Kick-off: desktop dual-head soldering gantry

Contract electronics shops still hand-solder connectors, USB parts and through-hole joints after reflow. They want a bench machine with two soldering irons that works while the operator reloads. They buy through distributors, compare prices closely and do their own repairs, so wear parts must be obtainable anywhere and exchanged with ordinary keys and spanners.

We plan 300 machines a year at a works cost of about €3,500. Processes and suppliers are open.

**Work**
- Two stations, loaded from the front, each taking fixtures up to 170 x 160 mm and 10 kg. One is reloaded while the other is soldered.
- Every joint on a fixture within reach of at least one iron, with at least 80 mm of vertical stroke.
- The pair of irons must line up with rows of joints at any angle.
- Traverse at 500 mm/s, and return to a taught joint within 0.1 mm.
- A fixture up to 4 mm too high must not break a board or a tip.
- Solder wire of 0.6 to 1.2 mm for each iron, from reels of up to 1 kg.
- Tips cleaned within the cycle, without the operator.
- Capacity for 3.5 kg of further tooling on the head.

**Place**
- A bench 800 mm deep, with 1,050 mm of width, under a shelf at 820 mm. Reels and leads must fit too.
- At most 80 kg, the limit for our customers' benches.
- Indoors, with flux fume and solder splashes.
- 230 V single phase, 700 W in all; shop air at 5 bar.

**Safety**
- Emergency stop to ISO 13850: it removes drive power, and releasing the button must not restart anything.
- Nothing on the vertical axis may drop when power goes.
- All exposed metal housings earthed.

**Design reasoning**

**Two stations under one pair of irons**

The reload rule shapes the machine: one fixture has to stand still in front while the irons work on the other. A bridge that travels over two fixed nests would do it, but it has to carry everything. I put the head with irons, feeders, full reels and the 3.5 kg reserve at about 17 kg, and the bridge with its rails and drive at another 11 kg. At 5 m/s² that takes 28 x 5 = 140 N. A sliding table with its 10 kg load is 11.5 kg and takes 58 N. So the bridge stays fixed and two tables slide, each with its own drive.

The tables are 190 x 180 mm, with their centres 260 mm apart. Their 300 mm stroke does two things. It passes the whole table under the tips, and at the front end it brings the table's rear edge 42 mm ahead of them, so the fixture being loaded is clear of the tips while they face forward; hands are not, until there is a guard. The head crosses 500 mm. With the irons 102 mm apart, their combined reach is x = -293 to 309, against fixture edges at ±215.

**Belts at 500 mm/s**

A ball screw of 10 mm lead would turn at 3,000 rpm at 500 mm/s, where a stepper has little torque left. A 3 mm pitch belt on a 20-tooth pulley moves 60 mm a turn, so the motor runs at 500 rpm. The cost aim also favours belts, and lets X, Y1 and Y2 share pulley, idler, belt anchor, sensor, motor plate and buffers.

- X has a 2 N m motor: 2 / 0.00955 m = 209 N at standstill, some 205 N after losses. I count on 105 N at speed. 105 / 17 = 6.2 m/s², so 500 mm/s is reached in about 20 mm.
- Each table has a 1.2 N m motor: 65 N at speed over 11.5 kg gives 5.7 m/s², and full speed in 22 mm.

That belt pull is a lot for a motor's front bearing. A post on the motor plate therefore holds an outer bearing beyond the pulley, which takes roughly three quarters of the load. X runs on two 15 mm profile rails, each table on two of 12 mm.

**A frame under 80 kg**

Columns, beam and side members come to about 14 kg as hollow 6063 extrusions. The same sections in steel would weigh 40 kg and take my 65 kg estimate to 91 kg. Extrusion also gives the slots, cable channels and rail shelves for nothing. Tray, decks, rear panel, pendant hanger and the controller boxes' hoods and chassis are aluminium sheet; in steel they would add 9 kg. On the beam and the table housings the rail seats, with a datum shoulder for each rail, are milled in one set-up. Three sawn bars tie the base together and carry the table housings.

At 300 a year I avoid moulds and castings. The head's cover, the controller hoods, the tray and the brackets are laser-cut sheet, bent where needed; most small blocks are sawn bar drilled in jigs; the head's floor, roof and back plate are milled, because their bores and dowel holes must line up.

**Lifting and turning on one shaft**

The irons rise and turn on one vertical shaft. Putting the turning motor on the lifting slide is simple, but then motor, reduction and leads ride up and down. I use a 16 mm ball spline instead. A slider lifts the shaft through two bearings, while a belt turns the spline nut in the head's floor, so neither motor rides up and down.

Z has a 12 x 10 ball screw. The lifted mass, reserve included, is about 6 kg, or 59 N; I count on 150 N at speed. This screw would run down by itself, so the motor has a power-off brake: 0.3 N m x 2π / 0.010 m = 188 N. In line above the screw, a 25 mm coupling would start over the lock nut at 710 mm, and motor and brake add 90 mm: 825 mm, over the 820 mm limit before any cover. I fold the motor back behind the head plate and join it with a short belt.

For R, accuracy decides. The outer tip is 134 mm from the shaft, so a 0.9° step driven directly would move it 2.1 mm. A 16:72 belt brings that to 0.47 mm, and microstepping divides it further. The torque is 0.6 x 4.5 = 2.7 N m before losses. Cables hang in loops in front of the shaft, so the turn must end. Software limits it to half a turn each way, and a swinging dog stops it 4° beyond. A fixed peg would cost part of the circle.

**Irons, wire and tips**

Each iron rides on a small rail and can rise 5 mm against a spring, which starts at 2.2 N and ends at 2.2 + 5 x 0.55 = 5 N, plus the iron's weight. The holders slide along the crossbar and lock, down to 50 mm apart.

Heat must not reach the connector in the handle. The 303 stainless barrel is thinned to a 0.6 mm wall, 26 mm² over 21 mm. With 200 K across it, 16 x 26e-6 x 200 / 0.021 gives about 4 W; the cartridge's own stem adds to it. How warm the connector gets has to be measured.

The feeders sit on the head, so the wire tubes stay short. A knurled 20 mm wheel pushes with up to 0.4 / 0.010 = 40 N. Soft 0.6 mm solder wire yields at about 10 N, so a jam can still crush it; the guide noses end 6.5 mm from the nip, so that it doesn't buckle before that. For thin wire the push must be limited, by a lighter lever spring or less motor current; how far is to be worked out.

Tips are cleaned by two air jets over a lift-out stainless pan at the left. A brush would wear and need replacing.

**Power and stopping**

The 24 V supply gives 350 W and each heater takes 120 W. Supply and transformers are bought for at least 88% efficiency, so at full output they draw (350 + 240) / 0.88 = 670 W, and the two temperature controllers 10 W: 680 W in all. Heaters of 150 W would make it 749 W. Heater cartridges, panel controllers, drivers and steppers are catalogue types, though the belt axes' motors need a long shaft with two flats. I leave out encoders for cost.

The stop button opens a self-holding relay that feeds all seven drivers and the brake. The drives stay dead until a separate reset button is pressed; heaters and logic stay on. Tray, side members, fascia, decks, rear panel and power supply each have a lead to an earth bar; the controller boxes are earthed through their mains leads. Head cables climb the left column and roll in a chain on the beam. The X motor's lead and the right iron's cable use the right column and the inside of the beam.

**Building and servicing**

The base is built first: tray, side members, fascia, electronics, cross members. Then come the table units, deck strips and bridge. The head is assembled and run on the bench, then held by four M5 screws from behind, so it also comes off whole. Crossbar, controller boxes and rear panel follow. For service, the deck comes away in three strips with the tables in place.

**Check against the brief**

- Size: met. 932 mm wide from pendant to right-hand box; 702 mm deep to the air regulator, about 730 mm with its own leads, which leaves 70 mm for the mains plug and the air hose; 739 mm high at the reel spindles. A reel 110 mm in diameter, the most that the feeder takes, reaches about 780 mm.
- Mass: 65 kg estimated; to be weighed. With fixtures, tooling and reels the bench bears 65 + 20 + 3.5 + 2 = 90.5 kg: missed. At least 10.5 kg plus the guard's weight must still be saved, first on the transformers, which weigh 5 kg together.
- Fixtures and reach: met with the irons facing forward. One iron alone misses a strip at the far edge of the far fixture: 8 mm for the left iron, and about 60 mm for the right on low fixtures, where the left iron would meet the cleaner's wall.
- Vertical stroke: met, 98 mm down to a bare table.
- Any angle: the shaft turns ±180°, but the full-area reach is missed when turned. The tips stand 110 mm ahead of the shaft. Turned 60° clockwise, the right iron stops at x = 175, 40 mm short of the right fixture's edge; turned 120° the other way, for the same rows, the left one misses the front 55 mm. So a corner of 40 x 55 mm stays out of reach. The tips must come closer to the shaft's axis, and the strokes be worked out for every angle of row.
- Reload during work: missed. The layout allows it, with the tips 42 mm behind the idle table's edge while they face forward; turned, the outer one comes closer. But no guard keeps hands from the moving head, and the risk is still to be assessed. A guard, interlocked with the drives, must part loading from the head and from the working table, which comes forward beside the idle one; its room ahead of the tips has to be worked out.
- 10 kg tables, 3.5 kg reserve and 500 mm/s: the forces above allow them; to be tested.
- 0.1 mm return: to be tested. Without encoders, a lost step shows only at the next homing, so how often the cycle must home has to be worked out.
- 4 mm height error: 5 mm of float takes it up if the taught joint uses no more than 1 mm of it; the blow on board and tip at full Z speed is to be tested. On a bare table the Z buffer meets the slider before the float ends; over a tall fixture only the taught height protects the tip.
- Wire and reels: the lever takes 0.6 to 1.2 mm; feeding to be tested. Reels over 70 mm in diameter need the feed motor's lead tied aside, so it must get another route.
- Fume and splashes: to be tested. Covers, the bearings' seals or shields and the rail blocks' wipers keep dirt out, but the crossbar's rails lie open and need a shield against splashes.
- Tip cleaning at 5 bar: to be tested.
- 700 W: met, 680 W with supply and heaters all at full output; the draw at work is to be measured. Whether 120 W keeps each tip hot on large joints is to be tested.
- Emergency stop: the circuit does what is asked while its relay works. Whether that one relay, backed by the button's second contact, reaches performance level c, the least that the standard allows, must be calculated; to be tested to ISO 13850.
- Brake: missed if the Z belt breaks. With the belt whole, 188 N hold the 59 N when power goes, but the brake holds through that belt, so a broken one would let the load down. The brake must sit on the screw itself, with a switch that drops it if the belt breaks; it adds height, and its room has to be worked out.
- Earthing: missed for the head cover, feeders, columns, beam and table covers. Only 24 V reaches them, but they have no earth leads, and anodised joints, rails and bearings are no reliable bond. Base and controller boxes have their leads; bonds to be measured. The others need theirs too, the head's through the chain, and the full earth bar more clamps.
- Service: ordinary keys and spanners do, though changing the R belt means lifting the slider off the shaft. Tips, belts and bearings are sold anywhere; the knurled feed wheels, the feeders' noses and the wire nozzles are our own pieces, so for them the target is missed. Catalogue wheels, guides and nozzles must replace them. The ball screw and the ball spline miss it too, as their ends are machined for us; they must be changed to stock end shapes.
- Cost: not costed; parts and labour must be priced against the €3,500 before release. Shared belt axes, open-loop steppers, catalogue electronics and the absence of moulds serve it.

**Open points**

The model that follows has none of these changes yet.

- Holding up its release: guard, screw brake, earth leads, weight, tip position, catalogue feed parts, stock screw and spline ends, feed force, the feed leads' route, the rail shield, the stop circuit's performance level, how often to home, costing, and the tests and measurements named above.

design.py (build123d, millimetres) builds the pieces and their assembly, and ends with product, the parts list, where each made piece names the folder of its shop programs. Its other words: bodies: what moves as one, the first standing still; joins: how the copies of a body hold; joints: a tree, each at 0 in the pose drawn; stops: copies that meet at the end of a range; loops: pins that close a linkage; couples: gears, screws, belts and cables; followers: pushed along until they touch; springs: their two ends; cables: drawn only; order: each copy with the way it comes from, and how far; show: about six seconds of the product at work; carries: the load of its use; yearly: how many are made in a year; spec: the ratings, loads, sizes and flows of such a product; drives: what moves each axis; tools: tool points with their payload. Part 1 of 5:

FILE: design.py
"""Desktop soldering gantry: two irons on one turning head (X, Z, R) over two sliding tables (Y1, Y2)."""

import math
from contextlib import contextmanager
from functools import cache

from build123d import *


UP, DOWN, LEFT, RIGHT, FORE, AFT = (0, 0, 1), (0, 0, -1), (-1, 0, 0), (1, 0, 0), (0, -1, 0), (0, 1, 0)
CUT = Mode.SUBTRACT


def on(x, y, z, out=UP):
    """A place on a face, its z pointing out of the material: for a hole, and for the screw in it."""
    return Location(Plane((x, y, z), x_dir=AFT if abs(out[0]) == 1 else RIGHT, z_dir=out))


def grid(w, l):
    return [(i * w / 2, j * l / 2) for i in (-1, 1) for j in (-1, 1)]


def pair(span, middle=0):
    return middle - span / 2, middle + span / 2


def polar(r, angle):
    return r * math.cos(math.radians(angle)), r * math.sin(math.radians(angle))


def sunk(places, depth):
    return [p * Pos(0, 0, -depth) for p in places]


def within(frame, places):
    return [frame * p for p in places]


# ---------------------------------------------------------------- Sizes

CLEAR = {3: 3.4, 4: 4.5, 5: 5.5, 6: 6.6}
COUNTERBORE = {3: 6.2, 4: 7.8, 5: 9.5}
LEAD_IN, PRESS, SLIP = 0.4, 0.01, 0.01  # the interference of a pressed bearing ring, and the play of a clamped one
SQUEEZE = 0.4  # of a rubber grommet in its hole
DOWEL_D, DOWEL_L = 4, 16
SKIM, SHOULDER = 0.5, (3, 1.5)  # stock on an extruded face that is milled; width and height of a rail's datum shoulder
STUD_D, STUD_L, CLINCH_D, LUG_T = 4, 12, 4.2, 4  # thin sheet is not tapped: it takes clinch studs and nuts

# Base. Heights count from the bench, depths from the columns' front faces.
BASE_W, FRONT, REAR, FOOT_H, DECK_Z, DECK_T = 660, -465, 130, 20, 130, 2
SIDE_W, SIDE_RIM, SIDE_WALL, SLOT_ZS, SLOT_LIP = 24, 18, 4, (41, 115), 3
SIDE_FLANGE, FLANGE_Z, SIDE_LEDGE = 56, 26, 40
TRAY_T, TRAY_W, TRAY_LIP_Z, TRAY_EARS = 2, 522, 33, (-388, 70)
TRAY_Z = FOOT_H - TRAY_T
CROSS_W, CROSS_H, CROSS_Z, CROSS_YS, CROSS_INSET = 30, 25, 71, (-450, -175, 87), 32
INNER_W = BASE_W - 2 * SIDE_W - 1
FOOT_AT = [on(-50, y, FOOT_H, DOWN) for y in (-408, 90)]
TRAY_SCREWS = [on(s * (BASE_W / 2 - 40), y, TRAY_Z, DOWN) for s in (1, -1) for y in (-375, -160, 55)]
PANEL_T = 1.5
PANEL_SCREWS = [on(s * (BASE_W / 2 - u), REAR + PANEL_T, z, AFT) for s in (1, -1) for u, z in ((40, 23), (30, 67), (13, 127))]

# Fascia; its own depths count from the side members' front ends.
FASCIA_WALL, FASCIA_BACK, CREST, NOSE, CHIN, FASCIA_Z, SLOPE = 3, 5, -23, -75, -51, 22, 27
SLOPE_AT = Pos(0, CREST, DECK_Z) * Rot(SLOPE, 0, 0) * Pos(0, -28, 0)
BUTTON_D, STOP_D, BUTTON_X, BUTTON_PITCH = 19, 22, 15, 50
BUTTON_AT = [SLOPE_AT * Pos(x, 0) for x in (-128, *(BUTTON_X + k * BUTTON_PITCH for k in (0, 1, 2, 3, 5)))]
STOP_AT = SLOPE_AT * Pos(BUTTON_X + 4 * BUTTON_PITCH, 0)
ROCKER_CUT, ROCKER_AT = (28.5, 22), [on(x, CHIN, 44, FORE) for x in (129, 212)]  # KCD4 cut-out
DSUB_CUT, DSUB_AT, DSUB_SCREWS = (20, 11), on(-221, CHIN, 46, FORE), [on(x, 0, 1) for x in pair(25)]  # DE-9 cut-out
CAP_T, CAP_PORTS = 1.5, [(-5, 106), (-69, 93), (-5, 45), (-45, 28)]
FASCIA_XS, FASCIA_EARTH_AT = (-240, 0, 240), on(-262, 0, 42, AFT)
NUT_WAY_W, NUT_WAY_Y, NUT_WAY_R, FASCIA_SLOT = 36, -22, 7.5, (50, 76)  # the back and bottom are cut away, for a straight socket on each panel nut
NUT_WAYS = [(a.position.X - NUT_WAY_W / 2, b.position.X + NUT_WAY_W / 2) for a, b in ((BUTTON_AT[0], BUTTON_AT[0]), (BUTTON_AT[1], BUTTON_AT[-1]))]
FASCIA_SOLE_SCREWS = [on(x, NUT_WAY_Y - 7, FASCIA_Z - PANEL_T, DOWN) for x in (-140, 0, 140, 280)]

# Columns and beam
COL_W, COL_TOP, COL_WALL, COL_WEBS, COL_CAP_T = 30, 548, 4, (25, 105), 2
COL_SCREWS = [on(COL_WALL, y, z, RIGHT) for y in (13, 117) for z in SLOT_ZS]
DUCT_D, SMALL_DUCT_D, DUCT_Y, DUCT_Z, CAP_SLOT, SLOT_R = 25, 14, 58, 87, (22, 31), 3.5
FOOT_PLATE_H, FOOT_PLATE_T = 72, 1.5
FOOT_PLATE_SCREWS = grid(COL_WEBS[1] - COL_WEBS[0], 56)
FOOT_PLATE_AT = on(0, REAR / 2, DECK_Z + 0.5 + FOOT_PLATE_H / 2, LEFT)
BEAM_H, BEAM_Z, BEAM_WEB_Y, BEAM_WALL = 94, 503, 53, 4
BEAM_PORTS = [(x, h) for x in pair(77) for h in (19, -61)]
BEAM_DUCT_Y = 82
BEAM_INLET, BEAM_INLET_AT = (32, 8), on(270, 57.5, BEAM_Z + BEAM_H / 2)  # in front of where the chain lies down
BEAM_BACK_SCREWS = [on(x, y, BEAM_WEB_Y - REAR, DOWN) for x in pair(76) for y in (-300, 0, 240)]
X_COVER_L, X_COVER_H, X_COVER_D, X_COVER_FLAT, X_COVER_GROOVE = 712, 74, 10, 52, (24, 0.6)
X_COVER_SCREWS = [on(x, -X_COVER_D, z, FORE) for x, z in grid(700, 30)]

# Belt axes. In an axis' own frame y is the travel and z the height over the profile's back.
AXIS_FLOOR, CARRIAGE_L, OVERTRAVEL = 6, 120, 1
BELT_PITCH, PULLEY_TEETH, BELT_W, BELT_T, BELT_Z = 3, 20, 15, 1.3, 14
PINION_TEETH, BIG_PULLEY_TEETH = 16, 72
OVER_TEETH = {teeth: round(teeth * BELT_PITCH / math.pi - 0.76, 2) for teeth in (PINION_TEETH, PULLEY_TEETH, BIG_PULLEY_TEETH)}  # HTD 3M
PINION_D, PULLEY_D, BIG_PULLEY_D = OVER_TEETH.values()
AXIS_HUB, AXIS_HUB_D, GRUB_TURNS = 8, 22, (0, -90)  # two M4 set screws, each on a flat
RAILS = {  # MGN rails: height, hole pitch, counterbore; their blocks: width, length, height, holes across and along, depth of thread
    9: dict(h=6.5, pitch=20, sink=3.5, block=(20, 29, 10), holes=(15, 10), tap=3),
    12: dict(h=8, pitch=25, sink=4.5, block=(27, 45, 13), holes=(20, 20), tap=3.5),
    15: dict(h=10, pitch=40, sink=4.5, block=(32, 42, 16), holes=(25, 20), tap=4),
}
X_AXIS = dict(name="X", travel=500, rail=15, gauge=53, shelf=28, channel=34, every=1, motor_y=284, motor_l=76, plate=8, lead_turn=0, set_from_above=False, buffer_xs=(0,))
Y_AXIS = dict(name="Y", travel=300, rail=12, gauge=66, shelf=23, channel=50, every=2, motor_y=184, motor_l=56, plate=5, lead_turn=180, set_from_above=True, buffer_xs=pair(20))
X_FRAME = Location(Plane((0, BEAM_WEB_Y, BEAM_Z), x_dir=DOWN, z_dir=FORE))
Y_XS, Y_MIDDLE, Y_Z = pair(260), -182, CROSS_Z + CROSS_H
Y_FRAMES = [Pos(x, Y_MIDDLE, Y_Z) for x in Y_XS]
NEMA23, NEMA17, NEMA17_TAP, SHAFT_L = 47.14, 31, 4.5, 24  # the motors' hole squares, depth of thread and shaft
MOTOR_PLATE, MOTOR_PLATE_T, MOTOR_SLOTS, TAKE_UP = (60, 86), 4, grid(26, 69), 4
TENSION_SCREWS, WASHER_T, PULLEY_WINDOW = grid(40, 28), 0.8, (*pair(28), -17, 32, 7.5)
SUPPORT_W, SUPPORT_YS, SUPPORT_ZS = 20, (13, 19.5, 29), (26.5, 31, 35)  # the outer bearing's post: front, neck and back; step, arm and top
SUPPORT_SCREWS, LONG_SHAFT_L = [(x, 24) for x in pair(10)], SUPPORT_ZS[2] + MOTOR_PLATE_T
ANCHOR_W, ANCHOR_L, ANCHOR_Z, ANCHOR_TOP, CLAMP_T = 10, 37, 7, 36, 2
ANCHOR_X, ANCHOR_Y = PULLEY_D / 2 - ANCHOR_W / 2, -2.5  # off the carriage's middle, so that it clears pulley and sensor with the buffers squeezed
TOOTH_W, TOOTH_H, HELD_TEETH = 2, 1.3, 6  # gaps for HTD 3M teeth, so many for each end of the belt
ANCHOR_TEETH = [ANCHOR_Y + BELT_PITCH * (k + 0.5) for k in range(-HELD_TEETH, HELD_TEETH)]
ANCHOR_YS, FLAG_Z, FLAG_T = pair(12), 16, 1
CLAMP_SCREWS = [(ANCHOR_Y + BELT_PITCH * k, z) for k in (-3, 5) for z in pair(21, BELT_Z + BELT_W / 2)]  # each on a land between two gaps
CLAMP_NOTCH = (5, 4.5)  # clears a block of the X carriage
SPACER_D, SPACER_L, BUFFER_D, BUFFER_L, BUFFER_Z, STOP_T, STOP_H = 6.8, 7, 15, 8, 17, 10, 24
SENSOR_SCREWS, SENSOR_LEAD, LEAD_DUCT_D = [on(x, 0, 3) for x in pair(20)], (5, -12), 8

# Tables
Y_ENDS, Y_HOUSING_W, Y_COVER_W, Y_COVER_TOP, Y_SKIRT, END_PLATE_T = (-271, 300), 104, 118, 58, 43, 3
Y_DECK = DECK_Z - Y_Z
Y_HOUSING_SCREWS = [on(x, y + 8 - Y_MIDDLE, AXIS_FLOOR) for y in CROSS_YS for x in pair(40)]
DECK_SCREWS, DECK_LEDGE = [on(x, y, Y_DECK) for x in pair(Y_COVER_W + 9) for y in (-250, 270)], 16  # beside the covers, where a driver reaches them
FILLER, FILLER_SINK = (11.5, 12), 5  # closes the deck at a housing's end
FILLER_SCREWS = [on(x, -FILLER[0], Y_DECK - FILLER[1] / 2, FORE) for x in pair(40)]
END_BLOCK, END_BLOCK_SCREWS, Y_COVER_PORTS = (95, 10, 25), [(x, 41) for x in pair(86)], [(x, 52) for x in pair(109)]
TABLE, TABLE_Y, WEB_T, WEB_H = (190, 180, 10), -150, 10, 25
TABLE_SCREWS, TABLE_SINK, FIXTURE_HOLES = grid(130, 80), 5, grid(160, 80)

# Head
HEAD_X, HEAD_W, HEAD_FRONT, HEAD_BACK, HEAD_Z, HEAD_TOP = -6, 120, -160, -16, 434, 735
HOOD_BACK, HOOD_Z, COVER_T, COVER_R = 33, 660, 1.2, 10
PLATE_W, PLATE_T, FLOOR_Z, ROOF_Z, ROOF_T = 117.4, 10, 445, 690, 12
PLATE_Y, ROOF_TOP = HEAD_BACK - PLATE_T, ROOF_Z + ROOF_T
SHAFT_X, SHAFT_Y, SHAFT_D, SCREW_X, SCREW_Y, SCREW_LEAD = -18, -90, 16, 24, -58, 10
Z_RANGE, ARM_Z, ARM_T, Z_BLOCK, Z_RAIL_Z, Z_RAIL_L = (-50, 50), 557, 20, 44, 604, 170
CARRIAGE_EAR = 7
HEAD_SCREWS = [on(x, HEAD_BACK + CARRIAGE_EAR, BEAM_Z + z, AFT) for x, z in grid(32, 106)]  # from behind, over and under the beam: the head comes off whole
FLOOR_DOWELS = [on(x, HEAD_BACK - PLATE_T / 2, FLOOR_Z, DOWN) for x in pair(88)]
ROOF_DOWELS = [on(x, HEAD_BACK - PLATE_T / 2, ROOF_Z) for x in pair(56)]
FLOOR_SCREWS = [on(x, HEAD_BACK - PLATE_T / 2, FLOOR_Z - PLATE_T, DOWN) for x in (-30, 0, 30)]
ROOF_SCREWS = [on(x, HEAD_BACK - PLATE_T / 2, ROOF_TOP) for x in (-40, 0, 40)]
COVER_SCREWS = [on(s[0] * HEAD_W / 2, HEAD_BACK - PLATE_T / 2, z, s) for s in (LEFT, RIGHT) for z in (455, 520)]
Z_RAIL_AT = on(SHAFT_X, PLATE_Y, Z_RAIL_Z, FORE)
Z_SENSOR_AT, Z_BUFFER_AT = on(44.5, PLATE_Y, 645, FORE) * Rot(0, 0, 180), on(SHAFT_X, -46, ROOF_Z, DOWN)
Z_POST, Z_POST_D, Z_POST_L, Z_POST_TAP = (3, -50), 12, ARM_Z + Z_RANGE[0] - OVERTRAVEL - BUFFER_L - FLOOR_Z, 13
HEAD_DUCT_AT, CLIP_AT, CLIP_REACH = on(-48, HEAD_BACK, 641, AFT), on(-HEAD_W / 2, -59, FLOOR_Z - PLATE_T / 2, LEFT), 12  # the clip holds the irons' leads inside the circle that the preload screws sweep
ARM_END, UPRIGHT_T, UPRIGHT_H = 44, 7, ROOF_Z - BUFFER_L - OVERTRAVEL - ARM_Z - Z_RANGE[1]
SLIDER_Y = PLATE_Y - RAILS[15]["block"][2]
NUT_SCREWS = [polar(16, a) for a in (30, 150, 210, 330)]  # SFS1210 flange
RETAINER_T, RETAINER_SCREWS = 2, grid(25, 25)
Z_FLAG_ZS = (5, 15)
HOUSING_D, HOUSING_H, SPIGOT_D, SPIGOT_H = 72, 30, 56, 2
HOUSING_SCREWS = [polar(31.5, a) for a in (45, 135, 225, 315)]
SPLINE_NUT_D, SPLINE_NUT_L, SLEEVE_Z, SLEEVE_LIP = 31, 50, 440, 7  # LT16 ball spline; its nut is held between the sleeve's lip and the R flag
KEY_W, KEY_L, KEY_SINK = 3.5, 17.5, 2  # the LT16 nut's key, amid its length
KEY_X = SPLINE_NUT_D / 2 - KEY_SINK
KEYWAY_TO = KEY_X + KEY_W + 0.2
BIG_PULLEY_Z, BIG_PULLEY_H, BIG_HUB_D, SHORT_BELT_W = FLOOR_Z + HOUSING_H, 22, 54, 9
BIG_PULLEY_SCREWS = [Rot(0, 0, turn) * on(BIG_HUB_D / 2, 0, 18.5, RIGHT) for turn in (170, 260)]
DOG_ANGLE, DOG_R, DOG_L, DOG_PIN, DOG_SWING, DOG_T, DOG_Z = 120, 55, 35, 11, 13, 2.5, 500  # the striker swings the dog aside, and R stops 4 degrees past each half turn
DOG_AT, DOG_SCREWS, SHOULDER_SCREW = Pos(SHAFT_X, SHAFT_Y) * Rot(0, 0, DOG_ANGLE + 180) * Pos(-DOG_R, 0), [(0, 0), (DOG_PIN, 0)], (4, 3)
R_FLAG_R, R_FLAG_SCREW, STRIKER = 36, *[polar(23.5, DOG_ANGLE + turn) for turn in (0, 180)]
R_MOTOR_X, R_MOTOR_Y, R_MOTOR_Z, BRACKET_T, BRACKET_Y = 32.5, -128, 501, 2.5, -157
HEAD_MOTOR_L, FEED_MOTOR_L = 60, 40
R_BRACKET_SCREWS = [(R_MOTOR_X, y) for y in (-142, -128)]
R_POST, R_POST_Y, R_SENSOR_Z = (10, 15, 68), -134, BIG_PULLEY_Z + BIG_PULLEY_H + FLAG_T / 2
R_POST_SCREWS = [(SHAFT_X, y) for y in pair(7, R_POST_Y - R_POST[1] / 2)]
Z_MOTOR_Y, Z_PLATE_T, Z_PULLEY_Z, SCREW_END_D = 8, 3, 710, 6  # the M8 lock nut passes over the pulley's seat
Z_PLATE_SCREWS = [on(SCREW_X + x, SCREW_Y + 4 + y, ROOF_TOP + Z_PLATE_T) for x, y in grid(34, 30)]

# Cable chain
LINK_P, LINK_H, LINK_W, BEND_LINKS, CHAIN_Y, CHAIN_X = 25, 18, 40, 5, 85, -305
FIXED_LINKS, LOWER_LINKS, UPPER_LINKS = 15, 5, 9
CHAIN_Z, CHAIN_RISE = BEAM_Z + BEAM_H / 2 + LINK_H / 2, LINK_P / math.sin(math.pi / 2 / BEND_LINKS)
CHAIN_SCREWS = [on(LINK_P / 2, y, 2 - LINK_H / 2) for y in pair(16)]
CHAIN_END_X = CHAIN_X + (FIXED_LINKS + LOWER_LINKS - UPPER_LINKS - 0.5) * LINK_P - HEAD_X
SHELF_T, SHELF_SCREWS = 2, [on(x, HEAD_BACK, 612, AFT) for x in pair(18, CHAIN_END_X)]

# Feeders. In a feeder's own frame x runs outward, y up the plate and z out of it.
FEEDER_TILT, FEEDER_X, FEEDER_Y, FEEDER_Z, FEEDER_PLATE = 30, 67.5, -66, 554.5, (85, 172, 3)
FEEDER_AT = Pos(0, FEEDER_Y, FEEDER_Z) * Rot(90 - FEEDER_TILT, 0, 0)
FEEDER_XS, FEEDER_YS, FEEDER_H, LID_Y, LID_H = (3, 65), (8, 98), 60, 24, 24
FEEDER_SCREWS = [(x, y) for x in (14, 54) for y in (22, 74)]
EAR_SCREWS, EAR_END = [(x, 116) for x in (14, 44)], (54, 128)
LID_SCREWS = [(x, y) for x in (8, 60) for y in (35, 91)]
LID_NOTCH_X, LID_NOTCH_H = 31, 18  # over the motor's socket
SPINDLE_AT, SPINDLE_D, SPINDLE_L, SPINDLE_TAP, REEL_COLLAR = (58, 154), 10, 91, 12, (18, 4)
WHEEL_Y, WHEEL_Z, WHEEL_D, WHEEL_L, WHEEL_PLATE_T = 63, 38, 20, 13, 6
ROLLER_OFF, WIRE_OUT, GUIDE_OFF, GUIDE_BLOCK = (WHEEL_D + 11) / 2, 9.5, 29, (10, 22, 16)
NOSE_D, NOSE_GAP, NOSE_GRIP, NOSE_RELIEF = 3.8, 6.5, 6, (3.9, 1.5)
NOSE_THREADS, FUNNELS = dict(inlet=9, outlet=5.8), dict(inlet=5, outlet=3.2)
LEVER_AT, LEVER_T, LEVER_BOSS, LEVER_PAD, LEVER_YS, LEVER_SWING = (-12, 26), 6.8, 7.2, 12, (24.4, 33.5), 7.7
NIP_Y, NIP_L, NIP_FREE, NIP_WIRE = 19.9, 11.5, 13, 0.8  # the lever's spring: 25 N at the roller on 0.8 wire
YOKE_T, YOKE_Z, YOKE_SCREWS = 4, 565, [on(x, HEAD_BACK, 578, AFT) for x in pair(90)]

# Crossbar and holders. A holder's frame lies on the crossbar's face, at its rail.
BAR_L, BAR_H, BAR_T, BAR_X, BAR_Y, BAR_TOP, BAR_RAIL_Z = 225, 40, 10, 17, -28, 351, 317
BAR_RISE, BAR_RAIL_L, BAR_END_W, BAR_END_ZS = BAR_TOP - BAR_RAIL_Z, 195, 12, (0, 15)
HUB_W, HUB_H, HUB_BACK = 30, 21, 18
HUB_SCREWS = [(x, BAR_Y + BAR_T / 2) for x in pair(18)]
ROD_D, ROD_Y, ROD_Z = 5, -5, 27
HOLDER_XS, HOLDER_W, SADDLE_LEFT, LEAST_SPAN = (-25, 77), 26, -22, 50
SADDLE_Y, SADDLE_T, LEDGE_ZS, SADDLE_ZS = -10, 8, (-47, 35), (-53, 42)
FLOAT, FLOAT_RAIL_L, FLOAT_RAIL_Z, FLOAT_BLOCK_Z = 5, 75, -9, -30
SLIDE_Y, SLIDE_T, CHEEK_T = SADDLE_Y - SADDLE_T - RAILS[9]["block"][2], 8, 5
BLOCK_SINK = 2.5  # keeps the screws off the floor of the blocks' holes
SLIDE_MID = SLIDE_Y - SLIDE_T / 2
SPRING_X, SPRING_Z, SPRING_L, SPRING_FREE, SPRING_D, SPRING_WIRE = -5, 17, 17, 21, 5, 0.5
IRON_AT = Pos(0, -82, -97) * Rot(-12, 0, 0)
CHEEK_ZS, GRIP_ZS, GRIP_SCREWS = (-8, 10), (98, 118), [on(-HOLDER_W / 2, 13, z, LEFT) for z in (102, 114)]
HANDLE_D, HANDLE_ZS, BARREL_ZS, SLEEVE_NUT_ZS, IRON_THREAD = 16, (82, 140), (38, 82), (20, 44), 12
BARREL_BORE, BARREL_WALL, BARREL_FLOOR, HANDLE_THREAD, HANDLE_SPIGOT = 13, 0.6, 11, 14, 8  # the thin wall is the heat break: about 4 W reach the handle
JACK_THREAD, JACK_L, JACK_WELL, STEM_D, STEM_IN = 16, 18, 6, 5, 8  # M12 sockets to IEC 61076-2-111; the cartridge plugs 8 deep into the iron's
PLUG_LEAD = on(19, 0, 17, RIGHT)
COLLAR_Z, COLLAR_H, COLLAR_TURNS, POST_X, POST_Y, POST_L = 84, 12, (0, -60), 15, -10, 62
SWIVEL, SWIVEL_ARM, SWIVEL_Z, NOZZLE_OFF, NOZZLE_TILT, NOZZLE_D = 12, 9, 42, 5, 35, 4
NOZZLE_BORE, SOCKET_D, SOCKET_ZS, SOCKET_TAP = 1.5, 6, (8, 20), 9.5

# Controller boxes; their frame lies on the column's outer face.
BOX_W, BOX_D, BOX_H, BOX_Y, BOX_Z, BOX_T, CHASSIS_T = 100, 135, 262, 57.5, 180, 1.2, 2
PID_CUT, PID_Z, BOX_ROCKER = (45, 92), 72, (69, -104)  # 1/8 DIN cut-out
CHASSIS_SCREWS = [on(CHASSIS_T, y - BOX_Y, z, RIGHT) for y in COL_WEBS for z in pair(236)]
BOX_SCREWS, BOX_GLAND_AT = [on(20, BOX_D / 2, z, AFT) for z in (-110, 0, 110)], on(60, BOX_D / 2, -110, AFT)
BOX_EARTH_AT = on(60, BOX_D / 2 - BOX_T, 100, FORE)
BOX_TAB_Y, BOX_TAB, FUSE_L, FUSE_AT = -25, (40, 22), 28, [on(x, BOX_D / 2, 78, AFT) for x in (78, 50)]
BOX_SCREWS += [on(14, BOX_TAB_Y, out[2] * BOX_H / 2, out) for out in (UP, DOWN)]
TRANSFORMER_Z, SSR_Y, SSR_Z, SSR_HOLES, BOX_DUCT_Y = 55, 35, 60, 48, 28

# Pendant and tip cleaner
PENDANT_X, PENDANT_Y, PENDANT_Z, PENDANT_T, STUD_Z, HANGER_T = -418, 18, 330, 30, 180, 2
HANGER_SCREWS = [on(-HANGER_T, COL_WEBS[1], z, LEFT) for z in (485, 515)]
CLEANER, CLEANER_X, CLEANER_Y, CLEANER_T, SOLE_T = (63, 245), -297.5, -140, 1.5, 3
CLEANER_WALLS = dict(left=45, right=83, front=27, back=83)
CLEANER_STUDS, AIR_POST_YS, AIR_POST_Z, AIR_PORT = [(12, y) for y in pair(180)], (15, -87), 13, (13, 14)
DROSS_PAN, DROSS_AT, DROSS_T = (50, 206, 20), (3, 16), 0.5

# Electrics on the tray and the rear panel
SHELF_Z = TRAY_Z + TRAY_T
SUPPLY_AT, SUPPLY_HOLES, SUPPLY_TERMINALS = Pos(-150, -85, SHELF_Z), grid(150, 50), [on(100, 9.5 * k, 16) for k in range(-4, 5)]
DRIVER_PITCH, DRIVER_HOLES = 104, [on(0, y, 4) for y in pair(112)]  # 28 mm are free before each driver's plugs and switches
DRIVER_AT = [Pos(DRIVER_PITCH * k, -265, SHELF_Z) for k in range(-2, 3)] + [Pos(x, -95, SHELF_Z) for x in pair(DRIVER_PITCH, 172)]
BOARD, BOARD_HOLES, STANDOFF_L = (170, 90, 1.6), [(x, y) for x in (-80, 0, 80) for y in pair(80)], 10
BOARD_AT = Pos(0, -385, TRAY_Z + STANDOFF_L)
RELAY_AT, TERMINAL_AT, FLANGE_HOLES = Pos(35, -80, SHELF_Z), [Pos(35, -135, SHELF_Z), Pos(35, 25, SHELF_Z)], [on(x, 0, 4) for x in pair(68)]
DRIVER_TERMINALS, RELAY_TABS, POLES = [on(31, 7 * k - 38.5, 20) for k in range(12)], grid(30, 20) + grid(10, 20), [on(9.4 * k - 23.5, 0, 18) for k in range(6)]
EARTH_BAR_AT, EARTH_BAR_HOLES, EARTH_CLAMPS = Pos(0, 56, SHELF_Z), [on(x, 0, LUG_T) for x in pair(112)], [on(8 * k - 44, 0, 12) for k in range(12)]
TRAY_STUDS = sunk([at * p for at in DRIVER_AT for p in DRIVER_HOLES] + [at * p for at in (RELAY_AT, *TERMINAL_AT) for p in FLANGE_HOLES] + within(EARTH_BAR_AT, EARTH_BAR_HOLES), LUG_T)
EARTH_AT, PANEL_EARTH_AT, SIDE_EARTH_AT = on(225, 40, SHELF_Z), on(190, REAR, 50, FORE), on(BASE_W / 2 - SIDE_W, 100, 48, LEFT)
DECK_EARTH_AT = [on(x, 31, DECK_Z - DECK_T, DOWN) for x in (-218, -14, 212)]
MOTORS, HOMES = ("Z", "R", "left feed", "right feed", "Y1", "Y2", "X"), ("Y1", "Y2", "X", "Z", "R")
PLUGS = {  # on the motion board
    **{name: (x, 35) for name, x in zip((*MOTORS, "fan", "valve", "brake"), (-68, -54, -40, -26, -12, 12, 26, 42, 53, 64))},
    **{name + " home": (-76, 12 * k - 24) for k, name in enumerate(HOMES)},
    **{name: (x, -35) for name, x in zip(("serial", "pendant", "Z alarm", *(f"button {k}" for k in range(6)), "stop"), (-62, -46, -29, -16, 14, 24, 34, 44, 64, 54))},
    "supply": (77, 0),
    "relay": (76, 14),
}
PANEL_Y = REAR + PANEL_T
FAN_AT, FAN_HOLES = on(0, PANEL_Y, 84, AFT), grid(50, 50)
INLET_AT, INLET_CUT, INLET_HOLES = on(235, PANEL_Y, 108, AFT), (27.5, 31), [on(x, 0, 3) for x in pair(36)]  # IEC 60320 C14, fused
*GLAND_AT, PENDANT_JACK_AT = [on(x, PANEL_Y, 111, AFT) for x in (-285, 285, -223, -254)]
VALVE_AT, REGULATOR_AT, AIR_HOLES = on(-190, PANEL_Y, 70, AFT), on(-90, PANEL_Y, 70, AFT), [on(x, 0, 3) for x in pair(52)]


# ---------------------------------------------------------------- Features

def outline(*corners):
    """A face through corners (x, y) or (x, y, radius)."""
    points, path = [Vector(c[0], c[1]) for c in corners], []
    for k, corner in enumerate(corners):
        p = points[k]
        a, b = (points[k - 1] - p).normalized(), (points[(k + 1) % len(points)] - p).normalized()
        half, r = math.acos(max(-1, a.dot(b))) / 2, sum(corner[2:])
        path.append([p + a * (r / math.tan(half)), p + (a + b).normalized() * (r / math.sin(half) - r), p + b * (r / math.tan(half))] if r else [p])
    edges = []
    for this, following in zip(path, path[1:] + path[:1]):
        if len(this) == 3:
            edges.append(Edge.make_three_point_arc(*this))
        if (following[0] - this[-1]).length > 1e-6:
            edges.append(Edge.make_line(this[-1], following[0]))
    face = Face(Wire(edges))
    return face if face.normal_at().Z > 0 else -face


def symmetric(*half):
    """An outline from its right half."""
    return outline(*half, *[(-c[0], *c[1:]) for c in reversed(half) if c[0]])


def span(x0, x1, y0, y1, r=0):
    return outline((x0, y0, r), (x1, y0, r), (x1, y1, r), (x0, y1, r))


def folded(path, t, r):
    """The section of a bent sheet that lies to the left of a path; r is the inside radius."""
    points = [Vector(*p) for p in path]
    ways = [(b - a).normalized() for a, b in zip(points, points[1:])]
    near, far = [], []
    for p, a, b in zip(points, ways[:1] + ways, ways + ways[-1:]):
        q = p + Vector(0, 0, 1).cross(a + b) * (t / (1 + a.dot(b)))
        turn = a.cross(b).Z
        radii = (0, 0) if abs(turn) < 1e-6 else (r + t, r) if turn > 0 else (r, r + t)
        near.append((p.X, p.Y, radii[0]))
        far.append((q.X, q.Y, radii[1]))
    return outline(*near, *reversed(far))


def prism(section, axis, start, end, mode=Mode.ADD):
    """Extrudes a section along an axis. Along x it is drawn in (y, z), along y in (x, z)."""
    plane, way = {"x": (Plane.YZ, RIGHT), "y": (Plane.XZ, AFT), "z": (Plane.XY, UP)}[axis]
    extrude(Pos(Vector(way) * start) * (plane * section), end - start, dir=way, mode=mode)


def block(x0, x1, y0, y1, z0, z1, r=0, mode=Mode.ADD):
    prism(span(x0, x1, y0, y1, r), "z", z0, z1, mode)


def slab(w, l, z0, z1, r=0, mode=Mode.ADD):
    block(*pair(w), *pair(l), z0, z1, r, mode)


def bosses(places, d, height):
    with Locations(*places):
        Cylinder(d / 2, height, align=(Align.CENTER, Align.CENTER, Align.MIN))


def holes(places, d, depth):
    with Locations(*places):
        Cylinder(d / 2, depth, align=(Align.CENTER, Align.CENTER, Align.MAX), mode=CUT)


def counterbores(places, size, depth, sink):
    holes(places, CLEAR[size], depth)
    holes(places, COUNTERBORE[size], sink)


def seat(place, d, depth):
    """A bore with a lead-in."""
    holes([place], d, depth)
    with Locations(place):
        Cone(d / 2, d / 2 + LEAD_IN, LEAD_IN, align=(Align.CENTER, Align.CENTER, Align.MAX), mode=CUT)


def windows(places, w, l, depth, r=0):
    for place in places:
        extrude(place * span(*pair(w), *pair(l), r), depth, dir=-place.z_axis.direction, mode=CUT)


def pierce(points, d):
    """Round holes in a sketch."""
    with Locations(*points):
        Circle(d / 2, mode=CUT)


def level(points, z, out=UP):
    return [on(x, y, z, out) for x, y in points]


def turned(*profile, mode=Mode.ADD):
    """Revolves (diameter, z) corners about z."""
    revolve(Plane.XZ * outline(*[(c[0] / 2, *c[1:]) for c in profile]), Axis.Z, mode=mode)


def ring(bore, d, z0, z1):
    turned((bore, z0), (d, z0), (d, z1), (bore, z1))


def pan(w, l, t, left, right, front, back):
    """A sheet with four walls folded up, meeting corner to corner."""
    with BuildPart() as part:
        prism(folded([(-w / 2, left), (-w / 2, 0), (w / 2, 0), (w / 2, right)], t, t), "y", *pair(l - 6 * t))
        prism(folded([(-l / 2, front), (-l / 2, 0), (l / 2, 0), (l / 2, back)], t, t), "x", *pair(w - 6 * t))
        for x, high in ((-w / 2, left), (w / 2 - t, right)):
            block(x, x + t, *pair(l - 2 * t - 0.4), 3 * t, high)
        for y, high in ((-l / 2, front), (l / 2 - t, back)):
            block(*pair(w - 2 * t - 0.4), y, y + t, 3 * t, high)
    return part.part


def other_hand(piece):
    with BuildPart() as part:
        mirror(piece, Plane.YZ)
    return part.part


def rail_length(axis):
    return axis["travel"] + CARRIAGE_L


def rail_holes(size, length):
    count = int((length - 10) // RAILS[size]["pitch"]) + 1
    return [on(0, (k - (count - 1) / 2) * RAILS[size]["pitch"], 0) for k in range(count)]


def axis_places(axis):
    """Where the rails, stop bars, sensor, idler and motor stand on a belt axis' profile."""
    half, rails = axis["travel"] / 2, [Pos(x, 0, axis["shelf"]) for x in pair(axis["gauge"])]
    stops = [Rot(0, 0, turn) * Pos(0, rail_length(axis) / 2 + OVERTRAVEL + BUFFER_L + STOP_T / 2, axis["shelf"]) for turn in (180, 0)]
    return dict(rails=rails, stops=stops, sensor=on(0, -half - 30, AXIS_FLOOR), idler=on(0, -half - 56, AXIS_FLOOR), motor=on(0, axis["motor_y"], 0))


def block_points(axis):
    return grid(axis["gauge"], CARRIAGE_L - RAILS[axis["rail"]]["block"][1])


def block_screw_points(axis):
    return [(x + u, y + v) for x, y in block_points(axis) for u, v in grid(*RAILS[axis["rail"]]["holes"])]


def datum_x(axis):
    return (axis["gauge"] + axis["rail"]) / 2


def shelf_ribs(axis, start):
    """On each shelf, from a width out to the shoulder's back: the extrusion's pad, or the shoulder that milling leaves of it."""
    return [span(*sorted((s * start, s * (datum_x(axis) + SHOULDER[0]))), axis["shelf"], axis["shelf"] + SHOULDER[1]) for s in (-1, 1)]


def rail_shoulders(axis):
    for rib in shelf_ribs(axis, datum_x(axis)):
        prism(rib, "y", *pair(rail_length(axis)))


def axis_holes(axis):
    at = axis_places(axis)
    holes([rail * p for rail in at["rails"] for p in rail_holes(axis["rail"], rail_length(axis))[::axis["every"]]], 3, AXIS_FLOOR)
    holes([stop * Pos(x, 0) for stop in at["stops"] for x in pair(axis["gauge"])], 4, AXIS_FLOOR)
    holes(within(at["sensor"], sunk(SENSOR_SCREWS, 3)), 3, AXIS_FLOOR)
    holes([at["sensor"] * Pos(*SENSOR_LEAD)], LEAD_DUCT_D, AXIS_FLOOR)
    holes([at["idler"]], 5, AXIS_FLOOR)
    prism(at["motor"] * span(*PULLEY_WINDOW), "z", 0, AXIS_FLOOR, CUT)
    if axis["set_from_above"]:
        windows(within(at["motor"], level(TENSION_SCREWS, AXIS_FLOOR)), CLEAR[4], CLEAR[4] + TAKE_UP, AXIS_FLOOR, CLEAR[4] / 2)
    else:
        holes(within(at["motor"], level(MOTOR_SLOTS, 0, DOWN)), 4, AXIS_FLOOR)
    holes(within(at["motor"], level(grid(NEMA23, NEMA23), 0, DOWN)), CLEAR[4] + TAKE_UP, 2)  # for the tips of the motor's screws


# ---------------------------------------------------------------- Base

def side_section():
    rebate, ledge = DECK_Z - DECK_T, CROSS_Z - 8
    with BuildSketch() as section:
        add(outline((0, FOOT_H, 1), (0, DECK_Z, 1), (-SIDE_RIM, DECK_Z), (-SIDE_RIM, rebate), (-SIDE_W, rebate), (-SIDE_W, CROSS_Z), (-SIDE_LEDGE, CROSS_Z, 1),
                    (-SIDE_LEDGE, ledge, 1), (-SIDE_W, ledge, 2), (-SIDE_W, FLANGE_Z), (-SIDE_FLANGE, FLANGE_Z, 1), (-SIDE_FLANGE, FOOT_H, 1)))
        add(span(SIDE_WALL - SIDE_W, -14, FLANGE_Z, rebate - SIDE_WALL, 1), mode=CUT)
        add(span(SIDE_WALL - SIDE_W, -SIDE_WALL, SLOT_ZS[0] + 13, SLOT_ZS[1] - 13, 1), mode=CUT)
        for z in SLOT_ZS:  # T-slots of the 8 mm series
            add(span(-SLOT_LIP, 0, *pair(8.2, z)), mode=CUT)
            add(span(-10, -SLOT_LIP, *pair(16.5, z)), mode=CUT)
    return section.sketch


@cache
def make_right_side_member():
    here = Pos(-BASE_W / 2, 0, 0)
    with BuildPart() as part:
        prism(side_section(), "y", FRONT, REAR)
        holes([on(-CROSS_INSET, y, CROSS_Z) for y in CROSS_YS], 5, 8)
        holes(FOOT_AT, 6, FLANGE_Z - FOOT_H)
        holes(within(here, TRAY_SCREWS[:3]), 4, 8)
        holes(within(here, PANEL_SCREWS[:3]), 3, 10)
        holes([on(0, DUCT_Y, DUCT_Z, RIGHT)], DUCT_D, SIDE_W)
        holes([here * SIDE_EARTH_AT], 4, SIDE_WALL)
    return part.part


@cache
def make_left_side_member():
    return other_hand(make_right_side_member())


CROSS_SCREWS = [on(x, 0, CROSS_H) for x in pair(BASE_W - 2 * CROSS_INSET)]
CROSS_BOLTS = [on(x, CROSS_W / 2, CROSS_H / 2, AFT) for x in FASCIA_XS]


@cache
def make_cross_member():
    with BuildPart() as part:
        slab(INNER_W, CROSS_W, 0, CROSS_H)
        holes(CROSS_SCREWS, CLEAR[5], CROSS_H)
        holes(CROSS_BOLTS, CLEAR[5], CROSS_W)
        holes([Pos(x, Y_MIDDLE - CROSS_YS[0], CROSS_H - AXIS_FLOOR) * p for x in Y_XS for p in Y_HOUSING_SCREWS[:2]], 5, 14)
    return part.part


@cache
def make_bottom_tray():  # carries the electrics, which are reached from above with a deck strip off
    with BuildPart() as part:
        prism(folded([(FRONT + 1, TRAY_LIP_Z), (FRONT + 1, TRAY_Z), (REAR - 1, TRAY_Z), (REAR - 1, TRAY_LIP_Z)], TRAY_T, TRAY_T), "x", *pair(TRAY_W))
        block(*pair(BASE_W - 64), *TRAY_EARS, TRAY_Z, FOOT_H, 3)
        holes(TRAY_SCREWS + within(SUPPLY_AT, level(SUPPLY_HOLES, 0)), CLEAR[4], TRAY_T)
        holes(TRAY_STUDS + [EARTH_AT], STUD_D, TRAY_T)
        holes(within(BOARD_AT, level(BOARD_HOLES, 0)), CLINCH_D, STANDOFF_L)
        windows([on(s * (130 + 12 * k), -400, SHELF_Z) for s in (-1, 1) for k in range(9)], 5, 70, TRAY_T, 2.5)  # air inlets
    return part.part


def deck_strip(k, through=()):
    """One of three lids over the electrics. With the tables and their covers in place, the outer ones lift out sideways and the middle one draws out to the rear."""
    edges = sorted([*pair(BASE_W - 2 * SIDE_RIM - 2), *(x for middle in Y_XS for x in pair(Y_HOUSING_W + 1, middle))])
    with BuildPart() as part:
        block(*edges[2 * k:2 * k + 2], FRONT + 0.3, REAR - 0.3, -DECK_T, 0)
        holes([Pos(0, 0, -DECK_Z) * DECK_EARTH_AT[k]], STUD_D, DECK_T)
        holes([Pos(0, 0, -DECK_Z) * frame * p for frame in Y_FRAMES for p in DECK_SCREWS], CLEAR[3], DECK_T)
        if through:
            holes(through, CLEAR[4], DECK_T)
    return part.part


@cache
def make_left_deck():
    return deck_strip(0, within(Pos(CLEANER_X, CLEANER_Y), level(CLEANER_STUDS, 0)))


@cache
def make_deck():
    return deck_strip(1)


@cache
def make_right_deck():
    return deck_strip(2)


@cache
def make_rear_panel():
    with BuildPart() as part:
        prism(span(*pair(BASE_W - 1), FOOT_H - 2, DECK_Z + 1.5, 2), "y", REAR, PANEL_Y)
        holes(PANEL_SCREWS, CLEAR[3], PANEL_T)
        holes([PANEL_EARTH_AT], STUD_D, PANEL_T)
        holes(within(FAN_AT, level(FAN_HOLES, 0)), CLEAR[4], PANEL_T)
        for x, length in ((0, 54), (8, 50), (16, 42)):
            windows([FAN_AT * Pos(u, 0) for u in {-x, x}], 5, length, PANEL_T, 2.5)
        windows([INLET_AT], *INLET_CUT, PANEL_T, 1)
        holes(within(INLET_AT, INLET_HOLES) + within(VALVE_AT, AIR_HOLES) + within(REGULATOR_AT, AIR_HOLES), CLEAR[3], 5)
        holes(GLAND_AT, 12.3, PANEL_T)
        holes([PENDANT_JACK_AT], JACK_THREAD + 0.3, PANEL_T)
    return part.part


def fascia_outline(wall=0):
    """The fascia's skin, or with a wall the room inside it."""
    slope = math.radians(SLOPE)
    crest, back, under = CREST + wall * math.tan(slope / 2), -FASCIA_BACK * bool(wall), 0.6 * wall
    brow = DECK_Z - wall - (crest - NOSE - wall) * math.tan(slope)
    return outline((back, FASCIA_Z + wall), (back, DECK_Z - wall), (crest, DECK_Z - wall, 5 - wall), (NOSE + wall, brow, 10 - wall),
                   (NOSE + wall, 80 + under, 8 - wall), (CHIN + wall, 67 + under, 6 + wall), (CHIN + wall, FASCIA_Z + wall, 5 - wall))


def fascia_section():
    with BuildSketch() as section:
        add(fascia_outline())
        add(fascia_outline(FASCIA_WALL), mode=CUT)
        add(span(-FASCIA_BACK, 0, *FASCIA_SLOT), mode=CUT)
        with Locations(*CAP_PORTS):
            Circle(4)
        add(span(NOSE + 1.5, NOSE + 10, 88, 99, 1))
    return section.sketch


def nut_ways():
    return [span(*xs, NUT_WAY_Y, NUT_WAY_R + 1, NUT_WAY_R) for xs in NUT_WAYS]


@cache
def make_fascia():
    with BuildPart() as part:
        prism(fascia_section(), "x", *pair(BASE_W))
        holes(BUTTON_AT, BUTTON_D + 0.25, FASCIA_WALL + 1)
        holes([STOP_AT], STOP_D + 0.25, FASCIA_WALL + 1)
        windows(ROCKER_AT, *ROCKER_CUT, FASCIA_WALL, 1.6)
        windows([DSUB_AT], *DSUB_CUT, FASCIA_WALL, 3.2)
        holes(within(DSUB_AT, DSUB_SCREWS), 3, FASCIA_WALL + 1)
        holes([on(s[0] * BASE_W / 2, y, z, s) for s in (LEFT, RIGHT) for y, z in CAP_PORTS], 3, 8)
        holes([on(x, 0, CROSS_Z + CROSS_H / 2, AFT) for x in FASCIA_XS], 5, FASCIA_BACK)
        holes([FASCIA_EARTH_AT], 4, 2 * FASCIA_BACK)
        holes(sunk(FASCIA_SOLE_SCREWS, PANEL_T), 3, FASCIA_WALL)
        for way in nut_ways():
            prism(way, "z", FASCIA_Z, FASCIA_SLOT[0], CUT)
    return part.part


@cache
def make_fascia_sole():  # closes the ways to the panel nuts
    with BuildPart() as part:
        block(NUT_WAYS[0][0] - 6, NUT_WAYS[-1][1] + 6, NUT_WAY_Y - 14, 0, FASCIA_Z - PANEL_T, FASCIA_Z, 2)
        holes(FASCIA_SOLE_SCREWS, CLEAR[3], PANEL_T)
    return part.part


@cache
def make_fascia_end_cap():
    with BuildPart() as part:
        with BuildSketch(Plane.YZ):
            add(fascia_outline())
            pierce(CAP_PORTS, CLEAR[3])
        extrude(amount=CAP_T)
    return part.part


# ---------------------------------------------------------------- Bridge

def column_section():
    with BuildSketch() as section:
        add(span(0, COL_W, 0, REAR, 1.5))
        for y0, y1 in ((COL_WALL, COL_WEBS[0] - 3), (COL_WEBS[0] + 3, COL_WEBS[1] - 3), (COL_WEBS[1] + 3, REAR - COL_WALL)):
            add(span(COL_WALL, COL_W - 3, y0, y1, 0.5), mode=CUT)
        with Locations((0, 17), (0, REAR - 17), (COL_W, 46), (COL_W, REAR - 46)):  # grooves
            Rectangle(2.4, 4, mode=CUT)
    return section.sketch


BEAM_SCREWS = [on(COL_WALL, BEAM_WEB_Y - h, BEAM_Z + x, RIGHT) for x, h in BEAM_PORTS]


@cache
def make_right_column():
    with BuildPart() as part:
        prism(column_section(), "z", FOOT_H, COL_TOP)
        holes(COL_SCREWS + BEAM_SCREWS, CLEAR[6], COL_WALL)
        holes(sunk(COL_SCREWS + BEAM_SCREWS, COL_WALL - COL_W), 10.5, 4)  # for the key
        holes([on(0, DUCT_Y, DUCT_Z, LEFT), FOOT_PLATE_AT, on(0, BEAM_DUCT_Y, BEAM_Z, LEFT)], DUCT_D, COL_WALL)  # cable ways
        holes(within(FOOT_PLATE_AT, level(FOOT_PLATE_SCREWS, 0)) + [on(COL_W / 2, y, COL_TOP) for y in COL_WEBS], 3, 8)
        holes(within(Pos(COL_W - CHASSIS_T, BOX_Y, BOX_Z), CHASSIS_SCREWS), 3, 8)
        holes([on(COL_W, BOX_Y + BOX_DUCT_Y, BOX_Z, RIGHT)], SMALL_DUCT_D, COL_WALL)
        holes(within(Pos(-BASE_W / 2, X_COVER_D, BEAM_Z), X_COVER_SCREWS[2:]), 4, COL_WALL)
    return part.part


@cache
def make_left_column():
    with BuildPart() as part:
        mirror(make_right_column(), Plane.YZ)
        holes(within(Pos(HANGER_T - COL_W, 0, 0), HANGER_SCREWS), 3, 8)
    return part.part


@cache
def make_column_cap():
    with BuildPart() as part:
        with BuildSketch():
            add(span(*pair(COL_W), 0, REAR, 1.5))
            add(span(*pair(CAP_SLOT[0]), *pair(CAP_SLOT[1], CHAIN_Y), SLOT_R), mode=CUT)  # cable way
            pierce([(0, y) for y in COL_WEBS], CLEAR[3])
        extrude(amount=COL_CAP_T)
    return part.part


@cache
def make_column_foot_plate():
    with BuildPart() as part:
        with BuildSketch():
            RectangleRounded(REAR - 4, FOOT_PLATE_H, 1)
            pierce(FOOT_PLATE_SCREWS, CLEAR[3])
        extrude(amount=FOOT_PLATE_T)
    return part.part


def beam_section():
    half, inside, back, shelf = BEAM_H / 2, BEAM_H / 2 - BEAM_WALL, BEAM_WEB_Y - REAR, X_AXIS["shelf"]
    with BuildSketch() as section:
        add(symmetric((inside, 0), (inside, back + 5), (33, back + 5, 1), (33, back, 1), (half, back, 1), (half, BEAM_WEB_Y, 1.5), (inside, BEAM_WEB_Y, 1),
                      (inside, shelf), (X_AXIS["channel"] / 2, shelf), (X_AXIS["channel"] / 2, AXIS_FLOOR, 1)))
        with Locations(*[(x, shelf / 2) for x in pair(X_AXIS["gauge"])]):
            RectangleRounded(12, shelf - 2 * AXIS_FLOOR, 2, mode=CUT)
        with Locations(*BEAM_PORTS[1::2]):
            RectangleRounded(12, 11, 2)
    return section.sketch


@cache
def make_beam():
    with BuildPart() as part:
        prism(beam_section(), "y", *pair(BASE_W))
        rail_shoulders(X_AXIS)
        axis_holes(X_AXIS)
        holes([on(x, s[1] * BASE_W / 2, h, s) for s in (FORE, AFT) for x, h in BEAM_PORTS], 6, 16)
        holes(BEAM_BACK_SCREWS, 3, 5)
        windows([X_FRAME.inverse() * BEAM_INLET_AT], *BEAM_INLET, BEAM_WALL, SLOT_R)
        holes(within(X_FRAME.inverse() * Pos(CHAIN_X, CHAIN_Y, CHAIN_Z), sunk(CHAIN_SCREWS, 2)), 3, BEAM_WALL)
    return part.part


@cache
def make_beam_back():
    with BuildPart() as part:
        with BuildSketch():
            RectangleRounded(BEAM_H, BASE_W - 1, 1)
            add(span(*pair(60), *pair(64, X_AXIS["motor_y"]), 2), mode=CUT)
            pierce([(p.position.X, p.position.Y) for p in BEAM_BACK_SCREWS], CLEAR[3])
        extrude(amount=-PANEL_T)
    return part.part


def beam_cover_section():
    half, flat, rib = X_COVER_H / 2, X_COVER_FLAT / 2, X_COVER_SCREWS[1].position.Z
    at, deep = X_COVER_GROOVE
    groove = (at - deep, X_COVER_D), (at, X_COVER_D - deep), (at + deep, X_COVER_D)
    return Rot(0, 0, 90) * symmetric(*groove, (flat, X_COVER_D, 3), (half, 4, 1), (half, 0), (half - 2, 0), (half - 2, 2.8), (flat - 0.5, X_COVER_D - 2),
                                     (rib + 3.5, X_COVER_D - 2), (rib + 3.5, 0), (rib - 3.5, 0), (rib - 3.5, X_COVER_D - 2.5, 1))

@cache
def make_beam_cover():
    with BuildPart() as part:
        prism(beam_cover_section(), "x", *pair(X_COVER_L))
        holes(X_COVER_SCREWS, CLEAR[4], X_COVER_D)
    return part.part


X_SEAT = X_AXIS["shelf"] + RAILS[15]["block"][2]
X_SINK = 3.5


def x_carriage_section(stock=0):
    """A channel whose walls pass above and below the beam's cover, and end in ears for the head. It is extruded with stock on both its seats."""
    inner, outer, lip, face = X_COVER_H / 2 + 0.8, BEAM_H / 2 - BEAM_WALL - 0.8, BEAM_WEB_Y + 2, BEAM_WEB_Y - HEAD_BACK
    return symmetric((9.5, ANCHOR_TOP), (9.5, X_SEAT - stock), (outer, X_SEAT - stock), (outer, lip, 1), (48, lip, 1), (48, face - CARRIAGE_EAR), (59, face - CARRIAGE_EAR, 1),
                     (59, face + stock), (inner, face + stock), (inner, X_SEAT + X_AXIS["plate"]))


X_BLOCK_SCREWS = level(block_screw_points(X_AXIS), X_SEAT + X_AXIS["plate"])


@cache
def make_x_carriage():
    with BuildPart() as part:
        prism(x_carriage_section(), "y", *pair(CARRIAGE_L))
        for y0, y1 in ((-CARRIAGE_L, -24), (24, CARRIAGE_L)):  # the walls end short of the blocks' screws
            block(*pair(CARRIAGE_L), y0, y1, X_SEAT + X_AXIS["plate"], BEAM_WEB_Y - HEAD_BACK, mode=CUT)
        windows(level(grid(101, 108), X_SEAT + X_AXIS["plate"]), 30, 60, X_SINK, 3.2)  # for the outer screws' heads
        counterbores(X_BLOCK_SCREWS, 3, X_AXIS["plate"], X_SINK)
        holes([on(ANCHOR_X, y, X_SEAT + X_AXIS["plate"]) for y in ANCHOR_YS], CLEAR[4], 16)
        holes(within(X_FRAME.inverse(), HEAD_SCREWS), CLEAR[5], CARRIAGE_EAR)
    return part.part


# ---------------------------------------------------------------- Belt drive, the same on X, Y1 and Y2

@cache
def make_motor_plate():
    with BuildPart() as part:
        with BuildSketch():
            RectangleRounded(*MOTOR_PLATE, 3)
            pierce([(0, 0)], 38.3)  # NEMA 23 pilot
            pierce(grid(NEMA23, NEMA23) + SUPPORT_SCREWS + TENSION_SCREWS, 4)
            with Locations(*MOTOR_SLOTS):  # to tension the X belt; the tables' slots are in their housings
                SlotCenterToCenter(TAKE_UP, CLEAR[4], rotation=90, mode=CUT)
        extrude(amount=-MOTOR_PLATE_T)
    return part.part


@cache
def make_pulley_support():  # its bearing takes 150 of the belt's 205 N, and leaves the motor's 55; it is screwed down once the shaft has centred it
    (front, neck, back), (step, arm, top) = SUPPORT_YS, SUPPORT_ZS
    with BuildPart() as part:
        prism(outline((front, 0), (back, 0), (back, step), (neck, step), (neck, top), (-SUPPORT_W / 2, top), (-SUPPORT_W / 2, arm), (front, arm)), "x", *pair(SUPPORT_W))
        seat(on(0, 0, top), 14 - PRESS, top - arm)
        holes(level(SUPPORT_SCREWS, step), CLEAR[4], step)
    return part.part


def spacer(bore, d, length):
    with BuildPart() as part:
        ring(bore, d, 0, length)
    return part.part


@cache
def make_bearing_spacer():
    return spacer(5.1, SPACER_D, SPACER_L)


@cache
def make_idler_foot():
    with BuildPart() as part:
        turned((5.1, 0), (14, 0), (14, SPACER_L - 2), (SPACER_D, SPACER_L - 2), (SPACER_D, SPACER_L), (5.1, SPACER_L))
    return part.part


def buffer_places(axis):  # a table's carriage meets them with a thin edge, so it has two, between its blocks
    return [on(x, -STOP_T / 2, BUFFER_Z, FORE) for x in axis["buffer_xs"]]


def stop_bar(axis):
    with BuildPart() as part:
        slab(axis["gauge"] + 14, STOP_T, 0, STOP_H)
        holes([on(x, 0, STOP_H) for x in pair(axis["gauge"])], CLEAR[4], STOP_H)
        holes(buffer_places(axis), 4, STOP_T)
    return part.part


@cache
def make_x_stop_bar():
    return stop_bar(X_AXIS)


@cache
def make_y_stop_bar():
    return stop_bar(Y_AXIS)


@cache
def make_belt_anchor():
    with BuildPart() as part:
        block(*pair(ANCHOR_W), *pair(ANCHOR_L, ANCHOR_Y), ANCHOR_Z, ANCHOR_TOP)
        holes([on(0, y, ANCHOR_TOP) for y in ANCHOR_YS], 4, 12)
        holes([on(ANCHOR_W / 2, y, z, RIGHT) for y, z in CLAMP_SCREWS + [(y, FLAG_Z) for y in ANCHOR_YS]], 3, ANCHOR_W)
        windows([on(ANCHOR_W / 2, y, ANCHOR_TOP) for y in ANCHOR_TEETH], 2 * TOOTH_H, TOOTH_W, ANCHOR_TOP - ANCHOR_Z, TOOTH_W / 2)
    return part.part


@cache
def make_belt_clamp():  # keeps the belt's teeth in the anchor's
    (near, far), top = pair(ANCHOR_L, ANCHOR_Y), ANCHOR_TOP - 0.5
    step, ledge = near + CLAMP_NOTCH[0], top - CLAMP_NOTCH[1]
    with BuildPart() as part:
        with BuildSketch(Plane.YZ):
            add(outline((near, ANCHOR_Z, 1), (far, ANCHOR_Z, 1), (far, top, 1), (step, top, 1), (step, ledge, 1), (near, ledge, 1)))
            pierce(CLAMP_SCREWS, CLEAR[3])
        extrude(amount=CLAMP_T)
    return part.part


@cache
def make_home_flag():
    with BuildPart() as part:
        with BuildSketch(Plane.YZ):
            add(span(-32, 10, *pair(9, FLAG_Z), 1))
            pierce([(y, FLAG_Z) for y in ANCHOR_YS], CLEAR[3])
        extrude(amount=-FLAG_T)
    return part.part


# ---------------------------------------------------------------- Tables

def y_housing_section():
    half, shelf, ledge = Y_HOUSING_W / 2, Y_AXIS["shelf"], Y_DECK - DECK_T
    with BuildSketch() as section:
        add(symmetric((half, 0, 1), (half, ledge - 4, 1), (half + DECK_LEDGE, ledge - 4, 1), (half + DECK_LEDGE, ledge, 1), (half, ledge), (half, Y_DECK, 0.5), (half - 4, Y_DECK, 0.5),
                      (half - 4, shelf), (Y_AXIS["channel"] / 2, shelf), (Y_AXIS["channel"] / 2, AXIS_FLOOR, 0.5)))
        with Locations(*[(x, shelf / 2) for x in pair(77)]):
            RectangleRounded(19, shelf - 2 * AXIS_FLOOR, 1, mode=CUT)
    return section.sketch


Y_END_AT = [Pos(0, y) * Rot(0, 0, turn) for y, turn in zip(Y_ENDS, (0, 180))]
END_BLOCK_AT = [end * Pos(0, END_BLOCK[1] / 2, Y_AXIS["shelf"]) for end in Y_END_AT]
END_BLOCK_BOLTS = [on(x, 0, END_BLOCK[2]) for x in pair(Y_AXIS["gauge"])]


@cache
def make_y_housing():
    with BuildPart() as part:
        prism(y_housing_section(), "y", *Y_ENDS)
        rail_shoulders(Y_AXIS)
        axis_holes(Y_AXIS)
        holes(Y_HOUSING_SCREWS, CLEAR[5], AXIS_FLOOR)
        holes(DECK_SCREWS, 3, 6)
        holes([at * p for at in END_BLOCK_AT for p in sunk(END_BLOCK_BOLTS, END_BLOCK[2])], 4, AXIS_FLOOR)
    return part.part


@cache
def make_y_end_block():
    with BuildPart() as part:
        slab(*END_BLOCK[:2], 0, END_BLOCK[2])
        holes(END_BLOCK_BOLTS, CLEAR[4], END_BLOCK[2])
        holes([on(x, END_BLOCK[1] / 2, z - Y_AXIS["shelf"], AFT) for x, z in END_BLOCK_SCREWS], 4, END_BLOCK[1])
        holes(within(Pos(0, FILLER[0] - END_BLOCK[1] / 2, -Y_AXIS["shelf"]), FILLER_SCREWS), 3, END_BLOCK[1])
    return part.part


@cache
def make_deck_filler():
    with BuildPart() as part:
        block(*pair(Y_HOUSING_W), -FILLER[0], 0, Y_DECK - FILLER[1], Y_DECK)
        counterbores(FILLER_SCREWS, 3, FILLER[0], FILLER_SINK)
    return part.part


@cache
def make_y_end_plate():
    with BuildPart() as part:
        with BuildSketch(Plane.XZ):
            add(span(*pair(Y_COVER_W), Y_DECK + 0.3, Y_COVER_TOP, 1.5))
            pierce(END_BLOCK_SCREWS, CLEAR[4])
            pierce(Y_COVER_PORTS, CLEAR[3])
        extrude(amount=END_PLATE_T)
    return part.part
